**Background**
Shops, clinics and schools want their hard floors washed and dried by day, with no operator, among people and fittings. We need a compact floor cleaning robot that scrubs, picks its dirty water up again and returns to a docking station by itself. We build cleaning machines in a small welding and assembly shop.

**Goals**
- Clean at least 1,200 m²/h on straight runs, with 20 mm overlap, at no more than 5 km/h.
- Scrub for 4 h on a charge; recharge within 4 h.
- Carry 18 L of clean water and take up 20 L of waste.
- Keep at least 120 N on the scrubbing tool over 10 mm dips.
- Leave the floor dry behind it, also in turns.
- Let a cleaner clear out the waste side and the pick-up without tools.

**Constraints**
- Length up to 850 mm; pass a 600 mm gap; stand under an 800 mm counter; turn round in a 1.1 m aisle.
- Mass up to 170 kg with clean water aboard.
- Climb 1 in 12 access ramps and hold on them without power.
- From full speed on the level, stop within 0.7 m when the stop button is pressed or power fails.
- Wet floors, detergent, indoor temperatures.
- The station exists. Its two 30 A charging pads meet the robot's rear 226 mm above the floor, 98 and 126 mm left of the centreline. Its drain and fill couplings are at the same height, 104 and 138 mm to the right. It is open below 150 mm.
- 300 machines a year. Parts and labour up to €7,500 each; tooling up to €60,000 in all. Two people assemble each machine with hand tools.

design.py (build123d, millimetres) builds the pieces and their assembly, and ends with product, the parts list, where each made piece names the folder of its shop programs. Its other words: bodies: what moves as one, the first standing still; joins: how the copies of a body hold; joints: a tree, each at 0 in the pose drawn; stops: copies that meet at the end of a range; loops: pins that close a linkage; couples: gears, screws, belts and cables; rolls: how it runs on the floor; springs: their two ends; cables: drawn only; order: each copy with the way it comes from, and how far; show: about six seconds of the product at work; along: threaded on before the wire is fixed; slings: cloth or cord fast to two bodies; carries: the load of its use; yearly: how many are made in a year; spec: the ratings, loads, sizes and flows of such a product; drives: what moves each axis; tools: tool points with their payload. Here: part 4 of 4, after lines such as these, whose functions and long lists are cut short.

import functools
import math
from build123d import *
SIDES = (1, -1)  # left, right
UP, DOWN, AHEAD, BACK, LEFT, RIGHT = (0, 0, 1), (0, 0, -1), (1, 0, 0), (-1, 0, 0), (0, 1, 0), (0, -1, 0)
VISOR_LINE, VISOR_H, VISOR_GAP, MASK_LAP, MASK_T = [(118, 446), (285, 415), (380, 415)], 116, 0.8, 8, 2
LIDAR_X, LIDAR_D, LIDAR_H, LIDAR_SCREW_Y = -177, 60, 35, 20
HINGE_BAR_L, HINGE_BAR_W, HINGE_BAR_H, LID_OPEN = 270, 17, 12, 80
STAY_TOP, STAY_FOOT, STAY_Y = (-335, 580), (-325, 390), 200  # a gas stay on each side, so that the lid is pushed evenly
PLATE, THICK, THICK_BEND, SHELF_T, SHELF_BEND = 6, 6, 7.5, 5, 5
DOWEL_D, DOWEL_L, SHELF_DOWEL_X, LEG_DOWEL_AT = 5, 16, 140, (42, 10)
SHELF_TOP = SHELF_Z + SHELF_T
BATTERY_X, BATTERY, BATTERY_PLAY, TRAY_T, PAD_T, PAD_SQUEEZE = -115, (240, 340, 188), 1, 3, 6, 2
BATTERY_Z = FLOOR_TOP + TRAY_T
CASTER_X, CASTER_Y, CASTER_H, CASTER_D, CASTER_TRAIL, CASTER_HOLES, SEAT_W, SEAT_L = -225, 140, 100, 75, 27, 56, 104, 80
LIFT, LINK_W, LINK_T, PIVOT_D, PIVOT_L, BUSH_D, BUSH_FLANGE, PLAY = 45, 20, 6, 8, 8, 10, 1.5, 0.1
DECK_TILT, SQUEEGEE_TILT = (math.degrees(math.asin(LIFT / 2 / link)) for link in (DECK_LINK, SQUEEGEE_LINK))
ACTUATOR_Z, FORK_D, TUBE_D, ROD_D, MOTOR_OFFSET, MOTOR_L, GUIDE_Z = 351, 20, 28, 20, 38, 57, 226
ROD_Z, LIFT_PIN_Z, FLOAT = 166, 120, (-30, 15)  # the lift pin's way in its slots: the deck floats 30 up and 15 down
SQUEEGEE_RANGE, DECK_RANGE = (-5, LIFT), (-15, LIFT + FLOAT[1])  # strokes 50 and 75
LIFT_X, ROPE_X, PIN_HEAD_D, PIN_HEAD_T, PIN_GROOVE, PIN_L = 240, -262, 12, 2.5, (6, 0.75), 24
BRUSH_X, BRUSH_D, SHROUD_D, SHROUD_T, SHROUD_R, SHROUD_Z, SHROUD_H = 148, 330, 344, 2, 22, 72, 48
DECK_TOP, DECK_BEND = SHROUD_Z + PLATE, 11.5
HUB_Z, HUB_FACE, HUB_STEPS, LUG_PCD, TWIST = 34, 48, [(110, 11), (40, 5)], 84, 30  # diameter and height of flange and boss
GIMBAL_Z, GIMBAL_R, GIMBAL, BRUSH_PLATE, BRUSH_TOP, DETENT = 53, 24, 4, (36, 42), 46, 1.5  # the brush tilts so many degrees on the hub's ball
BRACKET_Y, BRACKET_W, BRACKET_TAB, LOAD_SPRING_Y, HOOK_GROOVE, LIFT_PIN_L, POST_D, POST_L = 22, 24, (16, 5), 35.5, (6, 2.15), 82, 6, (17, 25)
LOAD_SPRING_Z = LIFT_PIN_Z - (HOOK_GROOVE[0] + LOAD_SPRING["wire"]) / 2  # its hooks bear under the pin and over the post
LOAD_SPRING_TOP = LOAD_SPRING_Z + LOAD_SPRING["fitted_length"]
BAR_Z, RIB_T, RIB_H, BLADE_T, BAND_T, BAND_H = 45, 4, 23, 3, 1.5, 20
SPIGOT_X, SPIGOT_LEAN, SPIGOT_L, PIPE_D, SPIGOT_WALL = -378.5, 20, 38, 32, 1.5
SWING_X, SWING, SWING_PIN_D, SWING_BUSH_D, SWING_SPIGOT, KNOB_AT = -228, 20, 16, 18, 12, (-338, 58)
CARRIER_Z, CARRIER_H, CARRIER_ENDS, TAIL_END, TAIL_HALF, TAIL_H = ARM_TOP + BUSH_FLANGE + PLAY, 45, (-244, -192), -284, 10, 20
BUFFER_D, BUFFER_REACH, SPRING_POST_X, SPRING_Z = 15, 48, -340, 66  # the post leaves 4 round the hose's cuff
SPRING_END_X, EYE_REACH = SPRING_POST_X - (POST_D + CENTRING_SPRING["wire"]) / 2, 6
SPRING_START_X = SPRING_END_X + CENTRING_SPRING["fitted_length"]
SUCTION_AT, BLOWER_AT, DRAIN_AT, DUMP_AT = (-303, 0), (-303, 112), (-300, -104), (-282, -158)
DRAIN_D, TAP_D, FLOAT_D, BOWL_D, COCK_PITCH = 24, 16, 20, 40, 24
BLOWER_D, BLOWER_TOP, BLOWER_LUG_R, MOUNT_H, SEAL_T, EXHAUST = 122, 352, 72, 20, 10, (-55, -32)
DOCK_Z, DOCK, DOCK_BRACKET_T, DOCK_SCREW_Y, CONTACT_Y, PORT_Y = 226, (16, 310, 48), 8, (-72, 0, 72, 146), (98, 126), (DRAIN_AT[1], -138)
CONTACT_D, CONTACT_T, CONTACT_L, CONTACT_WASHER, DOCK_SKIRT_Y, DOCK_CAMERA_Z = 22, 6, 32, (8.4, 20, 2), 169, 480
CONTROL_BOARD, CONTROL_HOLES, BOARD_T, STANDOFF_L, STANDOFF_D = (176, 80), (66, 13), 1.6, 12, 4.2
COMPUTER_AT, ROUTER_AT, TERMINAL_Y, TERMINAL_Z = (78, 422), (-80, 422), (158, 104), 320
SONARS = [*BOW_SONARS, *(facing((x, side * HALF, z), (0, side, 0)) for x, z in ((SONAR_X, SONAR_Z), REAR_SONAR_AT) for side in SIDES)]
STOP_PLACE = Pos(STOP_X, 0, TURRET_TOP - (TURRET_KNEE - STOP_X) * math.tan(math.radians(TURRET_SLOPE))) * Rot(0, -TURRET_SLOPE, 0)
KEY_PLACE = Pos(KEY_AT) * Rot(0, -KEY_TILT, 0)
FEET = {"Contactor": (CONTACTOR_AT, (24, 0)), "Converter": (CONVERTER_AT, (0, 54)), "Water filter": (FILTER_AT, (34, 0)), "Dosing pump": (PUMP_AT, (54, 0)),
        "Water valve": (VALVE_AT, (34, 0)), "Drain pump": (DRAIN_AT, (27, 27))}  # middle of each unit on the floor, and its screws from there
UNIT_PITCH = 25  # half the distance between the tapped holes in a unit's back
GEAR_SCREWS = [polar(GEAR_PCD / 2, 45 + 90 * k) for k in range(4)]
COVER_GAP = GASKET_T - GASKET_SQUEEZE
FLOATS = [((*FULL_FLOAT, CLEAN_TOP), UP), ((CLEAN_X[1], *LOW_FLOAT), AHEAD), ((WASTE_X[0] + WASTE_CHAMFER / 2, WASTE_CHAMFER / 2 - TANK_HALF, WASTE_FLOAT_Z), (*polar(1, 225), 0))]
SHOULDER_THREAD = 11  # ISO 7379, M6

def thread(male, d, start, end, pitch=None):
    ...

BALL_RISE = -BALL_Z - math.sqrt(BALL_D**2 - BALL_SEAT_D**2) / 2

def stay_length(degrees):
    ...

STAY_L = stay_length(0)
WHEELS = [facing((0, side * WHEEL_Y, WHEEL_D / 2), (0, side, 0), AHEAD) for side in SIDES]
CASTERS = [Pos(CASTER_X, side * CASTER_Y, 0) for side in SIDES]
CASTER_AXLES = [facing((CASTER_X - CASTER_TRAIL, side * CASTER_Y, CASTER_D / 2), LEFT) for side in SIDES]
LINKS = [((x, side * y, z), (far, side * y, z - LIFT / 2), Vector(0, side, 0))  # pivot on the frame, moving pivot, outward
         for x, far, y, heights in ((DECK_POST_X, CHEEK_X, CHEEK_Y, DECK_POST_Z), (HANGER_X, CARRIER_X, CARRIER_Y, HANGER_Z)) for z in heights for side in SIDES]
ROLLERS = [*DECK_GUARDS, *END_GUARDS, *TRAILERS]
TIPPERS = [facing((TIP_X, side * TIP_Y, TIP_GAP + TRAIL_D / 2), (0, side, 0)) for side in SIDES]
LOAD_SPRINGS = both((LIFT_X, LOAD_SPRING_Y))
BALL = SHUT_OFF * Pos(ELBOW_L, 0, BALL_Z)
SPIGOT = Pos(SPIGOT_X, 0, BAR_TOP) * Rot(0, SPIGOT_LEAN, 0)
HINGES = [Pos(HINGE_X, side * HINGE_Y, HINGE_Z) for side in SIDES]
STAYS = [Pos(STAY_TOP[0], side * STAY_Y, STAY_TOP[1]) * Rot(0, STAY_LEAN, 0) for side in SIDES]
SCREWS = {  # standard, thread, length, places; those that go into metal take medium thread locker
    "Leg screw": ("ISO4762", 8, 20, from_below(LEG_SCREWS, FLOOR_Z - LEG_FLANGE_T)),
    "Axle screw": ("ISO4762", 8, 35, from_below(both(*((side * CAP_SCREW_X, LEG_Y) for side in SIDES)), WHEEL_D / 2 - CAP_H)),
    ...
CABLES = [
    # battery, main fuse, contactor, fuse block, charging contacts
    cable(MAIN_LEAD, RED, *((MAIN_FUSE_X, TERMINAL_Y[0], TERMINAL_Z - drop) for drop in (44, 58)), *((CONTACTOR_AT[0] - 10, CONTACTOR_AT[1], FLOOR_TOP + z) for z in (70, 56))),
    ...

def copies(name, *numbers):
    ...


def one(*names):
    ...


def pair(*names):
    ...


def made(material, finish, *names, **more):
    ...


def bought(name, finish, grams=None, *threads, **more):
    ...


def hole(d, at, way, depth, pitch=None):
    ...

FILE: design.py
def stud(d, length, pitch=None):
    return thread(True, d, (0, 0, 0), (0, 0, -length), pitch)


def back_holes(d=4):
    return [hole(d, (side * UNIT_PITCH, 0, 0), UP, 8) for side in SIDES]


def joined(kind, base, *others):
    return [[other, base, kind] for other in others]


def hinge(name, on, moves, where, axis, **more):
    return {"name": name, "type": "hinge", "on": on, "moves": moves, "at": list(where), "axis": list(axis), **more}


def slide(name, on, moves, where, axis, span, **more):
    return {"name": name, "type": "slide", "on": on, "moves": moves, "at": list(where), "axis": list(axis), "range": list(span), **more}


def put(names, way=None, travel=40, **more):
    return {"put": [names] if isinstance(names, str) else names, **({"from": list(way), "travel": travel} if way else {}), **more}


def along(place):
    return tuple(Plane(place).z_dir)


def drive_in(name, *numbers):
    """Steps that drive screws home along their own axes."""
    ways = {}
    for k in numbers or range(1, len(SCREWS[name][3]) + 1):
        ways.setdefault(tuple(round(v, 5) for v in along(SCREWS[name][3][k - 1])), []).append(f"{name}-{k}")
    return [put(names, way, SCREWS[name][2] + 2) for way, names in ways.items()]


def group(name, *steps):
    return {"group": name, "steps": list(steps)}


def strap_steps(k, travel):
    sides = [put(copies("Side pad", 2 * k - 5, 2 * k - 4), DOWN, 170)] if k > 2 else []
    return [group(f"strap {k}", put(STRAPS[k - 1]), put(f"Strap pad-{k}", DOWN, 240), *sides), put(f"@strap {k}", UP, travel)]


def roller_steps(k):
    out = Vector(along(ROLLERS[k]))
    return [put(ROLLER_COPIES[k], out), put(f"Roller screw-{k + 1}", out), put(f"Lock nut-{k + 13}", -out, 6)]


def link_steps(k):
    out = LINKS[k][2]
    return [group(LINK_BODIES[k], put(LINK_COPIES[k]), put(copies("Link bush", 2 * k + 1, 2 * k + 2), -out, 10)),
            put("@" + LINK_BODIES[k], out, 12), put(copies("Pivot screw", 2 * k + 1, 2 * k + 2), out, 20),
            put(copies("Lock nut", *((2 * k + 1, 2 * k + 2) if k < 4 else (k + 5,))), -out, 6)]


LINK_COPIES = [*copies("Deck link", 1, 2, 3, 4), *copies("Squeegee link", 1, 2, 3, 4)]
LINK_BODIES = [f"{lift} link {k}" for lift in ("deck", "squeegee") for k in (1, 2, 3, 4)]
ROLLER_COPIES = [*copies("Deck guard", 1, 2), *copies("End guard", 1, 2), *copies("Trailing wheel", 1, 2)]
ROLLER_BODIES = [f"{side} {kind}" for kind in ("deck guard", "end guard", "trailing wheel") for side in ("left", "right")]
STRAPS = [*copies("Battery strap", 1, 2), *one("Waste strap", "Clean strap")]
HANDS = list(enumerate(("left", "right"), 1))
STEEL, STAINLESS, BLACK, WHITE = "mild steel S235", "stainless steel 304", "#17171a plastic", "#e4e2da plastic"
HUB_MOTOR = "servo hub motor 24 V 150 W with spring-applied brake 8 N m 8 W, 140 x 50 PU tyre, with driver and magnetic encoder, RS485 and enable input, IP65"
GEARMOTOR = "brushless motor 24 V 350 W with planetary gear 16:1, 180 rpm, Hall sensors, keyed shaft 20"
ACTUATOR, DECK_ACTUATOR = (f"lead screw linear actuator 24 V 30 W, 500 N, stroke {b - a}, self-locking, with end switches and potentiometer" for a, b in (SQUEEGEE_RANGE, DECK_RANGE))
CASTER, HINGE, GAS_STAY = "swivel castor 75 x 25 PU, 80 kg, plate 74", "stainless cranked hinge 50", "gas spring 6/15, stroke 80, 20 N, end damped, with eyes 8"
TOP_FLOAT, BALL_FLOAT = "upright reed float switch 5 V with push-in rubber seal 20", "ball float shut-off with screen cage on rubber elbow 32"
CLIFF_SENSOR = "infrared cliff sensor 5 V in push-in rubber sleeve 18"
FLOAT_SWITCH, SONAR = "side-mount reed float switch 5 V with push-in rubber seal 20", "ultrasonic sensor 5 V in push-in rubber sleeve 18"
SHOULDER = bought("ISO 7379 shoulder screw 8 x 8 M6, stainless", "stainless steel", 9, stud(6, SHOULDER_THREAD))  # with a lock nut, or thread locker in aluminium and thick plate
LONG_SHOULDER = bought("ISO 7379 shoulder screw 8 x 16 M6, stainless", "stainless steel", 12, stud(6, SHOULDER_THREAD))
BUSH = bought("flanged polymer bush 8 x 10 x 8", "dark grey plastic", 1, material="acetal (POM)")
SPRING_POST, LOAD_POST = (bought(f"spring anchor post M5 x {high}, stainless", "stainless steel", grams, stud(5, PLATE)) for high, grams in zip(POST_L, (5, 7)))

PIECES = {
    **made(STEEL, "black paint", "Chassis floor", "Left frame", "Right frame", "Bumper", "Dock bracket", "Caster seat", "Tip leg", "Deck post", "Hanger", "Battery tray", "Battery strap",
           "Shelf", "Actuator lug", "Stay lug", "Tank stop"),
    **made(STAINLESS, "stainless steel", "Deck link", "Squeegee link", "Squeegee arm", "Squeegee plate", "Rear rib", "Front rib", "Rear band", "Front band", "Spigot",
           "Waste strap", "Clean strap", "Centring spring"),
    **made(STAINLESS, "black paint", "Deck plate", "Lift bracket", "Shroud"),
    **made("stainless steel 303", "stainless steel", "Swing pin"),
    **made("phosphor bronze", "bronze", "Clevis pin", "Lift pin"),
    **made("spring steel", "zinc steel", "Load spring"),
    **made("aluminium 6061-T6", "black anodised aluminium", "Brush hub", "Carrier"),
    **made(STEEL, "zinc steel", "Wheel leg", "Axle cap"),
    **made("aluminium 5052-H32", "aluminium", "Control box"),
    **made("ABS", "grey plastic", "Control cover"),
    **made("acetal (POM)", BLACK, "Deck guard", "Dock plate"),
    **made("acetal (POM)", "grey plastic", "End guard", folder="deck_guard"),
    **made("acetal (POM)", "grey plastic", "Trailing wheel"),
    **made("acetal (POM)", BLACK, "Tip roller", folder="trailing_wheel"),
    **made("rubber EPDM", "black rubber", "Splash skirt", "Lead seal"),
    **made("rubber NR", "#7a3028 rubber", "Rear blade", "Front blade"),
    **made("foam", "dark grey foam", "Strap pad", "Side pad", "Blower seal", "Box gasket", "Hatch gasket"),  # closed-cell EPDM
    **made("HDPE", "grey plastic", "Waste tank"),
    **made("HDPE", "#b9cfdd plastic", "Clean tank"),
    **made("HDPE", "dark grey plastic", "Suction pipe", "Air pipe"),
    **made("acrylic", "clear", "Hatch cover"),
    **made("acrylic", "#0c0c14 clear", "Visor"),  # smoked; it passes the depth camera's infrared
    **made("acrylic", "#3c55ff plastic", "Diffuser"),
    **made("ABS", WHITE, "Front shell", "Rear shell", "Lid", "Shell lug", "Shell tongue", "Shell pad", "Hinge bar", "Stay block", "Right stay block", "Lanyard block", "Catch block"),
    **made("ABS", BLACK, "Front skirt", "Rear skirt", "Visor mask"),
    **made("brass C360", "nickel", "Charging contact", threads=[thread(True, 8, (0, 0, 1 - DOCK[0]), (0, 0, -CONTACT_L))]),
    **made("FR4", "green", "Control board", "Display board"),
    **{name: {"bought": f"{standard} M{d}x{length}", "finish": "blackened steel" if "kirt" in name else "stainless steel"} for name, (standard, d, length, places) in SCREWS.items()},
    "Hub stator": bought(HUB_MOTOR, "steel", 1600),
    "Hub brake": bought(HUB_MOTOR, "blackened steel", 650),
    "Hub wheel": bought(HUB_MOTOR, "#b4b4b0 rubber", 2100),
    "Caster plate": bought(CASTER, "blackened steel", 230),
    "Caster fork": bought(CASTER, "blackened steel", 260),
    "Caster wheel": bought(CASTER, "black rubber", 140),
    "Brush gearmotor": bought(GEARMOTOR, "black paint", 5600, *(hole(8, (x, y, 0), UP, 16) for x, y in GEAR_SCREWS)),
    "Brush shaft": bought(GEARMOTOR, "steel", 450, hole(8, (0, 0, HUB_Z + 1 - DECK_TOP), UP, 18)),
    "Deck actuator case": bought(DECK_ACTUATOR, "aluminium", 760),
    "Deck actuator rod": bought(DECK_ACTUATOR, "stainless steel", 160),
    "Actuator case": bought(ACTUATOR, "aluminium", 720),
    "Actuator rod": bought(ACTUATOR, "stainless steel", 130),
    "Link bush": BUSH, "Lift bush": BUSH,
    "Swing bush": bought("flanged polymer bush 16 x 18 x 17", "dark grey plastic", 2, material="acetal (POM)"),
    "Pivot screw": SHOULDER, "Stay screw": SHOULDER, "Brush lug": LONG_SHOULDER, "Roller screw": LONG_SHOULDER,
    "Dowel": bought(f"ISO2338 {DOWEL_D}x{DOWEL_L}", "stainless steel"),
    "Lock nut": bought("ISO4032 M6", "stainless steel"),
    "Pin clip": bought("DIN6799 6", "stainless steel"),
    "Lift clip": bought("DIN6799 6", "stainless steel"),
    "Shaft key": bought("DIN 6885 A parallel key 6 x 6 x 22", "steel", 6),
    "Hub washer": bought("shaft end washer 8.4 x 28 x 5, stainless", "stainless steel", 22),
    "Washer": bought("ISO 7093 washer 6.4 x 18 x 1.6, stainless", "stainless steel", 3),
    "Disc brush": bought("13 inch disc brush 330, PP back, nylon bristles, ball seat and three-lug twist lock", "dark grey plastic", 1500, material="PP"),
    "Band clamp": bought("stainless worm band clamp 350 x 12", "blackened steel", 95),
    "Nozzle": bought("hose tail M6 x 8, stainless", "stainless steel", 10, stud(6, PLATE)),
    "Bumper plug": bought("ribbed tube plug 32", BLACK, 6, material="LDPE"),
    "Buffer": bought("polyurethane stop buffer 15 x 15 on a steel core M6", BLACK, 10, stud(6, PLATE), material="TPU"),
    "Spring post": SPRING_POST, "Load post": LOAD_POST,
    "Spring anchor": bought("spring anchor eye M5, stainless", "stainless steel", 3, stud(5, 8)),
    "Rope terminal": bought("swage stud M6 for wire rope 2", "stainless steel", 11, stud(6, 14)),
    "Rope eye": bought("swage eye 8 for wire rope 2", "stainless steel", 10),
    "Squeegee knob": bought("DIN 6336 star knob 32, M6 x 12", BLACK, 18, stud(6, 2 * PLATE)),
    "Hatch knob": bought("DIN 653 knurled thumb screw M6 x 25, stainless", "stainless steel", 22, stud(6, 25)),
    "Battery": bought("LiFePO4 battery pack 25.6 V 100 Ah in steel case, with BMS protection, thermistor and 100 A isolating breaker", "#2f4f7a paint", 25000,
                      *(thread(True, 8, (BATTERY[0] / 2, y, TERMINAL_Z - BATTERY_Z), (BATTERY[0] / 2 + 14, y, TERMINAL_Z - BATTERY_Z)) for y in TERMINAL_Y)),
    "Main fuse": bought("battery terminal fuse holder, 100 A main, 40 A charging and 10 A control fuses", "red plastic", 120, hole(8, (0, 0, 0), AHEAD, 16)),  # the thread is its captive nut's
    "Terminal nut": bought("ISO4032 M8", "stainless steel"),
    "Contact washer": bought("washer 8.4 x 20 x 2, brass", "brass", 4),
    "Contact nut": bought("ISO4032 M8", "brass"),
    "Contact lug": bought("DIN 46237 insulated ring lug 8-6, tinned copper", "#e0c040 plastic", 3, material="copper"),
    "Contact lock nut": bought("ISO4035 M8", "brass"),
    "Contactor": bought("sealed DC contactor 100 A, coil 24 V 5 W", BLACK, 220),
    "Converter": bought("DC-DC converter 24 V to 12 V 6 A, potted", "aluminium", 210),
    "Fuse block": bought("blade fuse block 6 way 100 A with negative bus", BLACK, 230, *back_holes()),
    "Brush driver": bought("brushless motor driver 24 V 30 A, RS485", "black anodised aluminium", 320, *back_holes()),
    "Charge diode": bought("ideal diode module 60 V 50 A, potted", "black anodised aluminium", 90, *back_holes()),
    "Computer": bought("fanless industrial computer 12 V 25 W with inertial unit", "dark grey paint", 900, *back_holes()),
    "Router": bought("4G and Wi-Fi router 12 V 4 W", "grey paint", 240, *back_holes()),
    "Depth camera": bought("stereo depth camera USB 5 V 2 W", "black anodised aluminium", 55, *back_holes(3)),
    "Dock camera": bought("docking camera USB 5 V 1 W", BLACK, 15),
    "Lidar": bought("360 degree dome lidar 12 V 6 W", BLACK, 180, *(hole(4, (0, side * LIDAR_SCREW_Y, 0), UP, 8) for side in SIDES)),
    "Sonar": bought(SONAR, BLACK, 9),
    "Sonar sleeve": bought(SONAR, "black rubber", 1, material="rubber EPDM"),
    "Cliff sensor": bought(CLIFF_SENSOR, BLACK, 9),
    "Cliff sleeve": bought(CLIFF_SENSOR, "black rubber", 1, material="rubber EPDM"),
    "Safety edge": bought("self-adhesive rubber safety edge 30 x 18, with 8k2 end resistor", "black rubber", 230, material="rubber EPDM"),
    "Service cap": bought("push-in rubber blanking plug 60", "#e4e2da rubber", 11, material="rubber EPDM"),
    "Stop button": bought("emergency stop button 22 mm, two NC contacts 24 V 3 A", "#a01818 plastic", 45, stud(22, 14, 1)),
    "Key switch": bought("key switch 22 mm 24 V 3 A, with key", BLACK, 55, stud(22, 14, 1)),
    "Switch nut": bought("panel ring nut M22 x 1", BLACK, 3, hole(22, (0, 0, 0), UP, 5, 1)),
    "Standoff": bought(f"STANDOFF M3x{STANDOFF_L}", "zinc steel"),
    "Water filter": bought("bowl strainer 80 mesh with self-closing valve, tails 8", "#dfe6ea plastic", 130),
    "Dosing pump": bought("diaphragm dosing pump 24 V 15 W, 1 L/min, tails 8", BLACK, 380),
    "Water valve": bought("solenoid valve 24 V 5 W, normally closed, tails 8", "dark grey plastic", 130),
    "Drain pump": bought("drain pump 24 V 40 W, 20 L/min, with strainer, tail 19", BLACK, 620, hole(24, (0, 0, 92), DOWN, 14, 1.5)),
    "Drain valve": bought("self-closing motorised ball valve DN15 24 V 3 W, tail 19", "#2d6cb5 plastic", 340, stud(24, 12, 1.5)),
    "Dump cock": bought("flanged quarter-turn drain cock DN15, PP, tail 19", BLACK, 60, material="PP"),
    "Blower": bought("brushless bypass vacuum blower 24 V 300 W, 18 kPa, PWM input", BLACK, 1500),
    "Blower mount": bought("rubber mount 20 x 20, M5 stud and M5 socket", "black rubber", 18, thread(True, 5, (0, 0, 0), (0, 0, SHELF_T)), hole(5, (0, 0, -MOUNT_H), UP, 9)),
    "Muffler": bought("foam-lined rubber exhaust sleeve 32", "black rubber", 100, material="rubber EPDM"),
    "Hose cuff": bought("soft rubber push-on cuff 32, moulded on the suction hose's end", "black rubber", 12, material="rubber EPDM"),
    "Pipe socket": bought("spin-weld pipe socket 32, PE", "#e8e8e0 plastic", 16, material="HDPE"),
    "Floor grommet": bought("cable grommet 23 in 26", "black rubber", 2, material="rubber EPDM"),
    "Shelf grommet": bought("cable grommet 27 in 30", "black rubber", 2, material="rubber EPDM"),
    "Debris bag": bought("mesh debris bag on rubber inlet elbow 32", "#e8e8e0 rubber", 70, material="rubber EPDM"),
    "Float cage": bought(BALL_FLOAT, "#e0c040 rubber", 75, material="rubber EPDM"),
    "Float ball": bought(BALL_FLOAT, "#e8e8e0 plastic", 5, material="PP"),
    "Drain tail": bought("spin-weld hose tail 19, PE", "#e8e8e0 plastic", 12, material="HDPE"),
    "Water tail": bought("spin-weld hose tail 8, PE", "#e8e8e0 plastic", 6, material="HDPE"),
    "Overflow pipe": bought("spin-weld stand pipe 16 with hose tail 13, PE", "#e8e8e0 plastic", 25, material="HDPE"),
    "Float switch": bought(FLOAT_SWITCH, "#e8e8e0 plastic", 19, material="PP"),
    "Float seal": bought(FLOAT_SWITCH, "black rubber", 3, material="rubber EPDM"),
    "Top float": bought(TOP_FLOAT, "#e8e8e0 plastic", 12, material="PP"),
    "Top float seal": bought(TOP_FLOAT, "black rubber", 3, material="rubber EPDM"),
    "Well nut": bought("rubber well nut M6", "black rubber", 4, hole(6, (0, 0, COVER_GAP), DOWN, COVER_GAP + 13), material="rubber EPDM"),
    "Filler cap": bought("vented push-in rubber filler cap 64 with screen", "#2d6cb5 rubber", 70, material="rubber EPDM"),
    "Drain port": bought("self-sealing dock coupling M24 x 1.5, tail 19", "dark grey plastic", 35, stud(DRAIN_D, DOCK[0], 1.5)),
    "Fill port": bought("dock coupling M16 x 1.5 with check valve, tail 8", "dark grey plastic", 16, stud(TAP_D, DOCK[0], 1.5)),
    "Hinge frame leaf": bought(HINGE, "stainless steel", 50),
    "Hinge lid leaf": bought(HINGE, "stainless steel", 40),
    "Hinge insert": bought("INSERT M5x8", "brass"),
    "Stay insert": bought("INSERT M6x12", "brass"),
    "Stay tube": bought(GAS_STAY, "black paint", 70),
    "Stay rod": bought(GAS_STAY, "chrome", 40),
    "Lanyard": bought("coiled aramid cord lanyard 4 x 594 with eyes 8", "black cord", 20, material="cord"),
    "Catch magnet": bought("MAGNET 12x4", "nickel"),
}

BODIES = {
    "frame": one("Chassis floor"),
    **{f"{hand} wheel": copies("Hub wheel", k) for k, hand in HANDS},
    **{f"{hand} caster": copies("Caster fork", k) for k, hand in HANDS},
    **{f"{hand} caster wheel": copies("Caster wheel", k) for k, hand in HANDS},
    **{body: [LINK_COPIES[k], *copies("Link bush", 2 * k + 1, 2 * k + 2)] for k, body in enumerate(LINK_BODIES)},
    **{body: [copy] for body, copy in zip(ROLLER_BODIES, ROLLER_COPIES)},
    **{f"{hand} tip roller": copies("Tip roller", k) for k, hand in HANDS},
    "deck": [*one("Deck plate", "Shroud", "Splash skirt", "Band clamp", "Brush gearmotor", "Nozzle"), *pair("Lift bracket", "Load post", "Load spring"),
             *copies("Gear screw"), *copies("Pivot screw", 2, 4, 6, 8), *copies("Roller screw", 1, 2), *copies("Lock nut", 2, 4, 6, 8, 13, 14)],
    "brush": [*one("Brush shaft", "Shaft key", "Brush hub", "Hub washer", "Hub screw"), *copies("Brush lug", 1, 2, 3)],
    "disc": one("Disc brush"),
    "lift pin": ["Lift pin-1", *pair("Lift bush", "Lift clip")],
    "deck actuator": one("Deck actuator case"),
    "deck rod": one("Deck actuator rod"),
    "squeegee rod": ["Actuator rod-1", "Clevis pin-3", "Pin clip-3", "Rope eye-1"],
    "carrier": [*one("Carrier", "Spring anchor", "Rope terminal", "Centring spring"), *copies("Swing bush", 1, 2), *copies("Pivot screw", 10, 12, 14, 16)],
    "squeegee": [*one("Squeegee arm", "Swing pin", "Washer", "Swing screw", "Spring post", "Squeegee plate", "Rear rib", "Front rib", "Rear blade", "Front blade", "Rear band",
                      "Front band", "Spigot", "Hose cuff"), *copies("Buffer", 1, 2), *copies("Squeegee knob", 1, 2), *copies("Blade screw"), *copies("Roller screw", 3, 4, 5, 6), *copies("Lock nut", 15, 16, 17, 18)],
    "lid": [*one("Lid", "Hinge bar", "Stay block", "Right stay block", "Lanyard block", "Catch block", "Catch magnet", "Lidar", "Stop button", "Key switch"), "Clevis pin-4", "Pin clip-4",
            *pair("Stay insert"), *copies("Stay screw", 2, 4), *copies("Hinge insert", 1, 2, 3, 4), *copies("Hinge lid leaf", 1, 2), *copies("Hinge screw"), *copies("Lidar screw"), *copies("Switch nut", 1, 2)],
    **{f"{hand} stay tube": copies("Stay tube", k) for k, hand in HANDS},
    **{f"{hand} stay rod": copies("Stay rod", k) for k, hand in HANDS},
    "ball": one("Float ball"),
}

JOINS = [
    *joined("weld", "Chassis floor-1", *one("Left frame", "Right frame", "Bumper", "Battery tray"), *pair("Caster seat", "Tip leg", "Deck post", "Hanger")),  # MIG
    *joined("weld", "Bumper-1", "Dock bracket-1"),
    *joined("weld", "Shelf-1", "Actuator lug-1", "Actuator lug-2", *copies("Stay lug", 1, 2, 3), "Tank stop-1", "Tank stop-2"),
    *joined("weld", "Deck plate-1", *pair("Lift bracket")),  # TIG
    *joined("weld", "Squeegee plate-1", *one("Rear rib", "Front rib", "Spigot")),  # TIG
    *joined("weld", "Waste tank-1", *pair("Drain tail", "Pipe socket")),  # spin welds
    *([pipe, socket, "weld"] for pipe, socket in zip(one("Suction pipe", "Air pipe"), pair("Pipe socket"))),  # socket fusion
    *joined("weld", "Clean tank-1", "Water tail-1", "Water tail-2", "Overflow pipe-1"),
    *joined("press", "Bumper-1", "Bumper plug-1", "Bumper plug-2"),  # held by their ribs, drawn plain
    *([f"Link bush-{k + 1}", LINK_COPIES[k // 2], "press"] for k in range(16)),
    *([f"Dowel-{k}", name, "press"] for k, name in enumerate([*copies("Wheel leg", 1, 1, 2, 2), *one("Left frame", "Right frame")], 1)),
    *joined("press", "Carrier-1", "Swing bush-1", "Swing bush-2"),
    *joined("press", "Control box-1", *copies("Standoff", *range(1, 5))),  # self-clinching
    *joined("press", "Shelf-1", *copies("Standoff", *range(5, 13))),
    *joined("press", "Waste tank-1", *copies("Well nut", 1, 2, 3, 4), "Float seal-2"),
    *joined("press", "Chassis floor-1", *pair("Floor grommet", "Cliff sleeve")),
    *joined("press", "Shelf-1", *copies("Shelf grommet", 1, 2, 3, 4)),
    *joined("press", "Clean tank-1", "Float seal-1", "Top float seal-1", "Filler cap-1"),
    *joined("press", "Suction pipe-1", "Debris bag-1"),
    *joined("press", "Air pipe-1", "Float cage-1"),
    *joined("press", "Blower-1", "Muffler-1"),
    *joined("press", "Spigot-1", "Hose cuff-1"),
    *joined("press", "Front skirt-1", *copies("Sonar sleeve", 1, 2, 3, 4)),
    *joined("press", "Rear skirt-1", *copies("Sonar sleeve", 5, 6)),
    *joined("press", "Front shell-1", *pair("Service cap")),
    *joined("press", "Hinge bar-1", *copies("Hinge insert", 1, 2, 3, 4)),  # knurled and set hot
    *([name, insert, "press"] for name, insert in zip(one("Stay block", "Right stay block"), pair("Stay insert"))),  # knurled and set hot
    *joined("clamp", "Splash skirt-1", "Band clamp-1"),
    *joined("press", "Shroud-1", "Splash skirt-1"),  # an open strip, pressed on only by the band
    *([f"Strap pad-{k}", name, "glue"] for k, name in enumerate(STRAPS, 1)),
    *([f"Side pad-{k}", name, "glue"] for k, name in enumerate([STRAPS[2], STRAPS[2], STRAPS[3], STRAPS[3], "Tank stop-2"], 1)),
    *joined("glue", "Hatch cover-1", "Hatch gasket-1"),
    *joined("glue", "Blower-1", "Blower seal-1"),
    *joined("glue", "Box gasket-1", "Control box-1", "Lead seal-1"),
    *joined("glue", "Front skirt-1", "Safety edge-1"),
    *joined("glue", "Front shell-1", "Visor mask-1", *copies("Shell lug", 1, 2, 3, 4)),  # solvent cement
    *joined("glue", "Visor mask-1", "Visor-1", "Diffuser-1"),  # clear tape
    *joined("glue", "Rear shell-1", *pair("Shell tongue", "Shell pad")),
    *joined("glue", "Lid-1", *one("Hinge bar", "Stay block", "Right stay block", "Lanyard block", "Catch block")),
    *joined("linked", "Lanyard-1", "Stay screw-3", "Clevis pin-4"),
    *joined("glue", "Catch block-1", "Catch magnet-1"),
]

DECK_UP = {"deck lift": DECK_RANGE[1], "deck float.slide": FLOAT[1]}
JOINTS = [
    *(hinge(f"{hand} wheel", "frame", f"{hand} wheel", WHEELS[k - 1].position, LEFT) for k, hand in HANDS),
    *(hinge(f"{hand} caster swivel", "frame", f"{hand} caster", CASTERS[k - 1].position + (0, 0, CASTER_H - 12), UP) for k, hand in HANDS),
    *(hinge(f"{hand} caster wheel", f"{hand} caster", f"{hand} caster wheel", CASTER_AXLES[k - 1].position, LEFT) for k, hand in HANDS),
    *(hinge(body, "frame", body, LINKS[k][0], LEFT) for k, body in enumerate(LINK_BODIES)),
    hinge("deck level", LINK_BODIES[0], "deck", LINKS[0][1], LEFT),
    hinge("brush", "deck", "brush", (BRUSH_X, 0, DECK_TOP), UP),
    {"name": "brush gimbal", "type": "ball", "on": "brush", "moves": "disc", "at": [BRUSH_X, 0, GIMBAL_Z], "axis": UP, "after": DECK_UP,
     "range": {"tilt": [-GIMBAL, GIMBAL], "lean": [-GIMBAL, GIMBAL], "turn": [0, TWIST]}},  # a level floor keeps it level; it turns to unlock
    {"name": "deck float", "type": "turn-slide", "on": "deck", "moves": "lift pin", "at": [LIFT_X, 0, LIFT_PIN_Z], "axis": UP, "about": LEFT, "range": {"slide": FLOAT}},
    hinge("deck actuator pivot", "frame", "deck actuator", (LIFT_X, 0, ACTUATOR_Z), LEFT),
    slide("deck lift", "deck actuator", "deck rod", (LIFT_X, 0, GUIDE_Z), UP, DECK_RANGE, after={"deck float.slide": FLOAT[1]}),  # it sets the brush's load, and under 0 follows the bristles' wear
    slide("squeegee lift", "frame", "squeegee rod", (ROPE_X, 0, GUIDE_Z), UP, SQUEEGEE_RANGE),  # under 0 the rope hangs slack, and the bar follows the floor
    hinge("carrier level", LINK_BODIES[4], "carrier", LINKS[4][1], LEFT),
    hinge("squeegee swing", "carrier", "squeegee", (SWING_X, 0, CARRIER_Z + CARRIER_H / 2), UP, range=[-SWING, SWING]),
    *(hinge(body, "deck" if k < 2 else "squeegee", body, (ROLLERS[k] * Pos(0, 0, 8)).position, along(ROLLERS[k])) for k, body in enumerate(ROLLER_BODIES)),
    *(hinge(f"{hand} tip roller", "frame", f"{hand} tip roller", (TIPPERS[k - 1] * Pos(0, 0, 8)).position, LEFT) for k, hand in HANDS),
    slide("shut-off", "frame", "ball", BALL.position, UP, (0, BALL_RISE), holds_by="load"),
    hinge("lid", "frame", "lid", HINGES[0].position, RIGHT, range=[0, LID_OPEN], holds_by=one("Stay tube", "Stay rod")),  # weight and magnet keep it shut; from 70 degrees the stays hold it up
    *(hinge(f"{hand} stay foot", "frame", f"{hand} stay rod", (STAY_FOOT[0], SIDES[k - 1] * STAY_Y, STAY_FOOT[1]), LEFT) for k, hand in HANDS),
    *(slide(f"{hand} stay", f"{hand} stay rod", f"{hand} stay tube", (STAYS[k - 1] * Pos(0, 0, 60)).position, -Vector(along(STAYS[k - 1])), (0, stay_length(LID_OPEN) - STAY_L)) for k, hand in HANDS),
]

ORDER = [
    put("Chassis floor-1"),
    put("Battery tray-1", UP), put(copies("Deck post", 1, 2), AHEAD, 20), put(one("Left frame", "Right frame"), UP),
    put(pair("Hanger", "Caster seat", "Tip leg"), DOWN), put("Bumper-1", BACK, 100), put("Dock bracket-1", UP, 100), put(copies("Bumper plug", 1, 2), AHEAD, 14),
    put(pair("Floor grommet"), UP, 14), put(copies("Dowel", 5, 6), UP, 20), put("Dump cock-1", DOWN, 50), *drive_in("Cock screw"),
    *(step for k, side in enumerate(SIDES, 1) for step in (put([f"Cliff sensor-{k}", f"Cliff sleeve-{k}"], DOWN, 20), put(f"Tip roller-{k}", (0, side, 0)), put(f"Roller screw-{k + 6}", (0, side, 0)))),
    group("deck", put("Deck plate-1"), put(pair("Lift bracket"), UP), put("Load post-1", LEFT), put("Load post-2", RIGHT),
          *roller_steps(0), *roller_steps(1), put("Shroud-1", DOWN), put(one("Brush gearmotor", "Brush shaft"), UP, 150), *drive_in("Gear screw"), put("Nozzle-1", UP, 12),
          put("Shaft key-1", AHEAD, 10), group("hub", put("Brush hub-1"), put(copies("Brush lug", 1, 2, 3), DOWN)), put("@hub", DOWN, 50),
          put("Hub washer-1", DOWN), *drive_in("Hub screw"), put("Splash skirt-1", DOWN), put("Band clamp-1", DOWN, 50)),
    put("@deck", DOWN, 290),
    group("carrier", put("Carrier-1"), put("Swing bush-1", DOWN), put("Swing bush-2", UP), put("Spring anchor-1", BACK), put("Rope terminal-1", UP), put("Swing pin-1", UP, 70),
          group("arm", put("Squeegee arm-1"), put(["Buffer-1", "Buffer-2", "Spring post-1"], UP)), put("@arm", DOWN), put("Washer-1", DOWN), *drive_in("Swing screw"), put("Centring spring-1", LEFT, 15)),
    put("@carrier", DOWN, 80),
    *(step for k in range(len(LINKS)) for step in link_steps(k)),
    *(step for k, side in enumerate(SIDES, 1) for step in (group(f"leg {k}", put(f"Wheel leg-{k}"), put(copies("Dowel", 2 * k - 1, 2 * k), UP)),
                                                           put(f"@leg {k}", path=[[0, 0, -6], [0, side * 130, 0]]))), *drive_in("Leg screw"),
    *(put([f"Hub {part}-{k}" for part in ("stator", "brake", "wheel")], DOWN, 120) for k in (1, 2)), put(copies("Axle cap", 1, 2), DOWN, 70), *drive_in("Axle screw"),
    *(put([f"Caster {part}-{k}" for part in ("plate", "fork", "wheel")], DOWN, 110) for k in (1, 2)), *drive_in("Caster screw"),
    put(one(*FEET), UP, 210), *drive_in("Unit screw"), put("Drain valve-1", UP, 130),
    group("control box", put("Control box-1"), put(copies("Standoff", 1, 2, 3, 4), DOWN), put("Box gasket-1", UP), put("Control board-1", UP), *drive_in("Board screw"),
          put("Lead seal-1", UP, 60), put("Control cover-1", UP, 60)),
    put("@control box", UP, 210), *drive_in("Box screw"),
    put("Battery-1", UP, 210), *strap_steps(1, 210), *strap_steps(2, 210),
    *drive_in("Battery screw"), put(one("Main fuse", "Terminal nut"), AHEAD, 18), put("Fuse block-1", path=[[0, -14, 0], [0, 0, 110]]),
    put(one("Brush driver", "Charge diode"), UP, 110), *drive_in("Frame unit screw"),
    group("shelf", put("Shelf-1"), put(copies("Actuator lug", 1, 2), DOWN), put([*copies("Stay lug", 1, 2, 3), *copies("Tank stop", 1, 2)], UP), put(copies("Standoff", *range(5, 13)), BACK),
          put("Side pad-5", BACK), put(copies("Shelf grommet", 1, 2, 3, 4), UP, 10), put(copies("Blower mount", 1, 2, 3), DOWN), put("Lanyard-1", RIGHT), put("Stay screw-3", RIGHT), put("Lock nut-20", LEFT, 6),
          group("blower", put("Blower-1"), put("Blower seal-1", UP), put("Muffler-1", DOWN)), put("@blower", DOWN), *drive_in("Blower screw"),
          *(step for k, name in enumerate(("Deck actuator", "Actuator"), 1)
            for step in (put(one(f"{name} case", f"{name} rod"), DOWN), put(f"Clevis pin-{k}", RIGHT, PIN_L + 2), put(f"Pin clip-{k}", AHEAD, 12))),
          put("Depth camera-1", AHEAD), *drive_in("Camera screw"), put(one("Computer", "Router"), UP, 130), *drive_in("Wall unit screw"), put(copies("Display board", 1, 2), AHEAD),
          *drive_in("Display screw"), put("Dock camera-1", AHEAD), *drive_in("Dock camera screw")),
    put("@shelf", UP, 270), *drive_in("Shelf screw"),
    put("Lift pin-1", RIGHT, 280), put("Lift bush-1", LEFT, 26), put("Lift bush-2", RIGHT, 26), put(pair("Lift clip"), AHEAD, 14),
    put(pair("Load spring"), BACK, 24),
    put("Rope eye-1", path=[[0, 0, -40], [-200, 0, 0]]), put("Clevis pin-3", path=[[0, -28, 0], [0, 0, -40], [-200, 0, 0]]), put("Pin clip-3", AHEAD, 12),
    group("clean tank", put("Clean tank-1"), put(pair("Water tail"), DOWN), put("Overflow pipe-1", DOWN, 190),
          put(one("Float switch", "Float seal"), AHEAD, 70), put(one("Top float", "Top float seal"), UP), put("Filler cap-1", UP, 70)),
    put("@clean tank", UP, 220),
    group("waste tank", put("Waste tank-1"), put(pair("Drain tail", "Pipe socket"), DOWN), put(["Float switch-2", "Float seal-2"], FLOATS[2][1], 70), put(copies("Well nut", 1, 2, 3, 4), UP),
          put(one("Suction pipe", "Air pipe"), DOWN, 230), put("Debris bag-1", UP, 150), put(one("Float cage", "Float ball"), UP, 100),
          group("hatch", put("Hatch cover-1"), put("Hatch gasket-1", DOWN)), put("@hatch", UP), put(copies("Hatch knob", 1, 2, 3, 4), UP)),
    put("@waste tank", UP, 260), *strap_steps(3, 250), *strap_steps(4, 230), *drive_in("Tank screw"),
    put("Rear skirt-1", UP, 550), put("Front skirt-1", AHEAD, 540), *drive_in("Skirt screw"), *drive_in("Rear skirt screw"), put("Safety edge-1", AHEAD, 120),
    *(put([f"Sonar-{k}", f"Sonar sleeve-{k}"], along(place), 20) for k, place in enumerate(SONARS, 1)),
    group("dock", put("Dock plate-1"), put([*copies("Charging contact", 1, 2), *one("Drain port", "Fill port")], BACK, 50), put(pair("Contact washer"), AHEAD), put(pair("Contact nut"), AHEAD)),
    put("@dock", BACK, 60), *drive_in("Dock screw"),
    *(put(pair(name), path=[[off_stud, 0, 0], [0, 0, 70], [-60, 0, 0]]) for name, off_stud in (("Contact lug", 8), ("Contact lock nut", 6.5))),
    group("front shell", put("Front shell-1"), put("Visor mask-1", BACK, 520), put("Diffuser-1", BACK, 520), put("Visor-1", Vector(VISOR_LINE[1][0] - VISOR_LINE[0][0], 0, VISOR_LINE[1][1] - VISOR_LINE[0][1]).normalized(), 280),
          put(copies("Shell lug", 1, 3), RIGHT), put(copies("Shell lug", 2, 4), LEFT), put(pair("Service cap"), LEFT, 10)),
    put("@front shell", UP, 380), put(copies("Washer", 2, 3, 4, 5), UP, 10), *drive_in("Lug screw"),

    group("lid", put("Lid-1"), group("hinge bar", put("Hinge bar-1"), put(copies("Hinge insert", 1, 2, 3, 4), DOWN)), group("stay block", put("Stay block-1"), put("Stay insert-1", RIGHT)),
          group("right stay block", put("Right stay block-1"), put("Stay insert-2", LEFT)), group("catch", put("Catch block-1"), put("Catch magnet-1", DOWN)), put("@hinge bar", DOWN),
          put("Lanyard block-1", DOWN), put("@stay block", DOWN), put("@right stay block", DOWN), put("@catch", DOWN), put("Lidar-1", UP), *drive_in("Lidar screw"),
          *(step for k, (name, place) in enumerate((("Stop button-1", STOP_PLACE), ("Key switch-1", KEY_PLACE)), 1) for step in (put(name, along(place)), put(f"Switch nut-{k}", -Vector(along(place))))),
          *(put([f"Hinge frame leaf-{k}", f"Hinge lid leaf-{k}"], DOWN) for k in (1, 2)), *drive_in("Hinge screw"),
          *(step for k, side in enumerate(SIDES, 1) for step in (put([f"Stay tube-{k}", f"Stay rod-{k}"], DOWN), put(f"Stay screw-{2 * k}", path=[[0, -side * 26, 0], [0, 0, -100]]))),
          put("Clevis pin-4", LEFT, PIN_L + 2), put("Pin clip-4", DOWN, 20)),  # the lanyard's eye goes on this pin once the lid is on and open
    put("@lid", UP, 260), *drive_in("Hinge frame screw"),
    put("Stay screw-1", LEFT), put("Lock nut-19", RIGHT, 5.5), put("Stay screw-5", RIGHT), put("Lock nut-21", LEFT, 5.5),  # the stays are pinned with the hinges fast and the lid open
    group("rear shell", put("Rear shell-1"), put(pair("Shell pad"), AHEAD), put("Shell tongue-1", RIGHT), put("Shell tongue-2", LEFT)),
    put("@rear shell", path=[[-14, 0, -1], [-130, 0, -7], [-110, 0, 0]]), *drive_in("Rear shell screw"),
    group("squeegee", put("Squeegee plate-1"), put(one("Rear rib", "Front rib"), DOWN), put("Spigot-1", UP), put(one("Rear blade", "Front blade"), DOWN, 50), put(one("Rear band", "Front band"), DOWN, 50),
          *drive_in("Blade screw"), *(step for k in (2, 3, 4, 5) for step in roller_steps(k))),
    put("@squeegee", BACK, 160), put(copies("Squeegee knob", 1, 2), UP, 14), put("Hose cuff-1", along(SPIGOT)),
    put("Disc brush-1", DOWN, 50, turn={"at": [BRUSH_X, 0, 0], "axis": UP, "angle": TWIST}),  # the drive keeps the lugs at the slots' ends, and so do the pockets when it is lifted
]

product = {
    "name": "Autonomous floor scrubber",
    "yearly": 300,
    "pieces": PIECES,
    "bodies": BODIES,
    "joins": JOINS,
    "joints": JOINTS,
    "loops": [
        *({"between": [LINK_BODIES[k], "deck" if k < 4 else "carrier"], "at": LINKS[k][1], "axis": LEFT} for k in (1, 2, 3, 5, 6, 7)),
        {"between": ["deck rod", "lift pin"], "at": [LIFT_X, 0, LIFT_PIN_Z], "axis": LEFT},
        *({"between": [f"{hand} stay tube", "lid"], "at": [STAY_TOP[0], SIDES[k - 1] * STAY_Y, STAY_TOP[1]], "axis": LEFT} for k, hand in HANDS),
    ],
    "couples": [{"follows": "carrier level", "drive": "squeegee lift", "ratio": -2 * SQUEEGEE_TILT / LIFT, "cable": True}],  # the rope only pulls, and the links' angle is taken as linear
    "slings": [["Lanyard-1", "frame", "lid"]],  # the lid's stop when open
    "stops": [
        {"joint": "squeegee swing", "at": SWING, "between": ["Buffer-1", "Carrier-1"]},
        {"joint": "squeegee swing", "at": -SWING, "between": ["Buffer-2", "Carrier-1"]},
        *({"joint": "deck float.slide", "at": end, "between": one("Lift bush", "Lift bracket")} for end in FLOAT),
        *({"joint": "shut-off", "at": end, "between": one("Float ball", "Float cage")} for end in (0, BALL_RISE)),
        {"joint": "lid", "at": 0, "between": one("Catch block", "Shelf")},
    ],
    "springs": [  # drawn as their envelopes; the load springs' loops go round the posts and the lift pin's grooves
        *({"copy": f"Load spring-{k}", "from": ["deck", [*xy, LOAD_SPRING_TOP]], "to": ["lift pin", [*xy, LOAD_SPRING_Z]]} for k, xy in enumerate(LOAD_SPRINGS, 1)),
        {"copy": "Centring spring-1", "from": ["carrier", [SPRING_START_X, 0, SPRING_Z]], "to": ["squeegee", [SPRING_END_X, 0, SPRING_Z]]},
    ],
    "drives": [
        *({"joint": f"{hand} wheel", "by": [f"Hub stator-{k}", f"Hub wheel-{k}"], "rated": 8.5, "peak": 25.5, "speed": 990, "brake": True} for k, hand in HANDS),
        {"joint": "brush", "by": one("Brush gearmotor", "Brush shaft"), "rated": 16, "peak": 32, "speed": 1080, "brake": False},
        *({"joint": joint, "by": one(f"{name} case", f"{name} rod"), "rated": 500, "peak": 750, "speed": 15, "brake": True}
          for joint, name in (("deck lift", "Deck actuator"), ("squeegee lift", "Actuator"))),
    ],
    "tools": [{"on": "Shelf-1", "at": [-65, 0, SHELF_TOP + 90], "payload_kg": 38}],
    "rolls": {"along": AHEAD, "wheels": [*([f"{hand} wheel", f"Hub wheel-{k}"] for k, hand in HANDS), *([f"{hand} caster wheel", f"Caster wheel-{k}"] for k, hand in HANDS),
                                         *([ROLLER_BODIES[k], ROLLER_COPIES[k]] for k in (4, 5))]},
    "carries": [{"on": ["Clean tank-1"], "newtons": 180}, {"on": ["Waste tank-1"], "newtons": 200}],
    # Rail     Source                             Volts, amps  Feeds (cable)
    # battery  pack with BMS, breaker and fuses   25.6, 100    contactor (1), control board (20, 21); charged at 30 A through the diode that keeps the dock contacts dead (4 to 6)
    # drives   contactor, fuse block (2, 3)       25.6, 75     hub motors, 7 A and 18 A peak, fused 15 A (7, 8); brush driver, 27 A peak, fused 25 A (11, 12); blower, 12 A, fused 15 A (16)
    # +24V     the key's relay on the board       25.6, 10     converter, fused 4 A (41); displays, 0.5 A (44, 45); 5 V regulator. The key's lead (24) carries a 16 mA coil.
    # SAFE     +24V through both stop relays      25.6, 7      contactor coil and precharge, fused 0.75 A (22); brakes and the drivers' enables, 1 A (9, 10, 13); lifts, pumps and valves
    # 12 V     converter (42)                     12, 6        computer, and from it the router (47), lidar (50) and cameras (48, 49)
    # 5 V      regulator on the control board     5, 1         controller, sonars, cliff sensors, safety edge, floats, the lifts' potentiometers
    # The stop button's two contacts (23) each hold one relay. Without SAFE the contactor drops, the drivers are disabled and the brakes close.
    # Hub motors and encoders: own drivers, RS485 (9, 10). Hub brakes, 0.3 A each: a MOSFET (9, 10). Brush motor (14) and Hall sensors (15): brush driver, RS485 (13). Blower: own driver, PWM (17).
    # Lifts with end switches and potentiometers: DRV8871 bridges, 2 A (18, 19). Drain pump (25), drain valve (26), water valve (27) and dosing pump (28): MOSFETs, fused 0.5 to 3 A.
    # Floats (29 to 31), sonars (32 to 37), cliff sensors (38, 39) and safety edge (40): controller inputs. Computer: RS232 (43). Router: Ethernet (46).
    "cables": CABLES,
    "order": ORDER,
    "show": [
        {"move": {**DECK_UP, "squeegee lift": LIFT}, "seconds": 0.8},
        {"light": True, "seconds": 0.3},
        {"move": {"deck lift": 0, "deck float.slide": 0, "squeegee lift": 0, "brush": 360}, "seconds": 1},
        {"move": {"roll": 400, "brush": 1440, "squeegee swing": 15}, "seconds": 1.2, "steady": True},
        {"move": {"roll": 800, "brush": 2520, "squeegee swing": -15}, "seconds": 1.2, "steady": True},
        {"move": {"roll": 950, "brush": 2880, "squeegee swing": 0}, "seconds": 0.7},
        {"move": {**DECK_UP, "squeegee lift": LIFT, "lid": 70}, "seconds": 1.3},
    ],
    # With blower and brush at their full ratings it draws 810 W, and runs 2.6 h.
    "spec": {"size": [765, 515, 715], "grams": 150000, "volts": 25.6, "watts": 525, "run_hours": 4,
             "flows": [{"of": "air", "in": [SPIGOT_X, 0, BAR_Z], "out": [*BLOWER_AT, BLOWER_TOP + 10], "bore": 24}]},
}
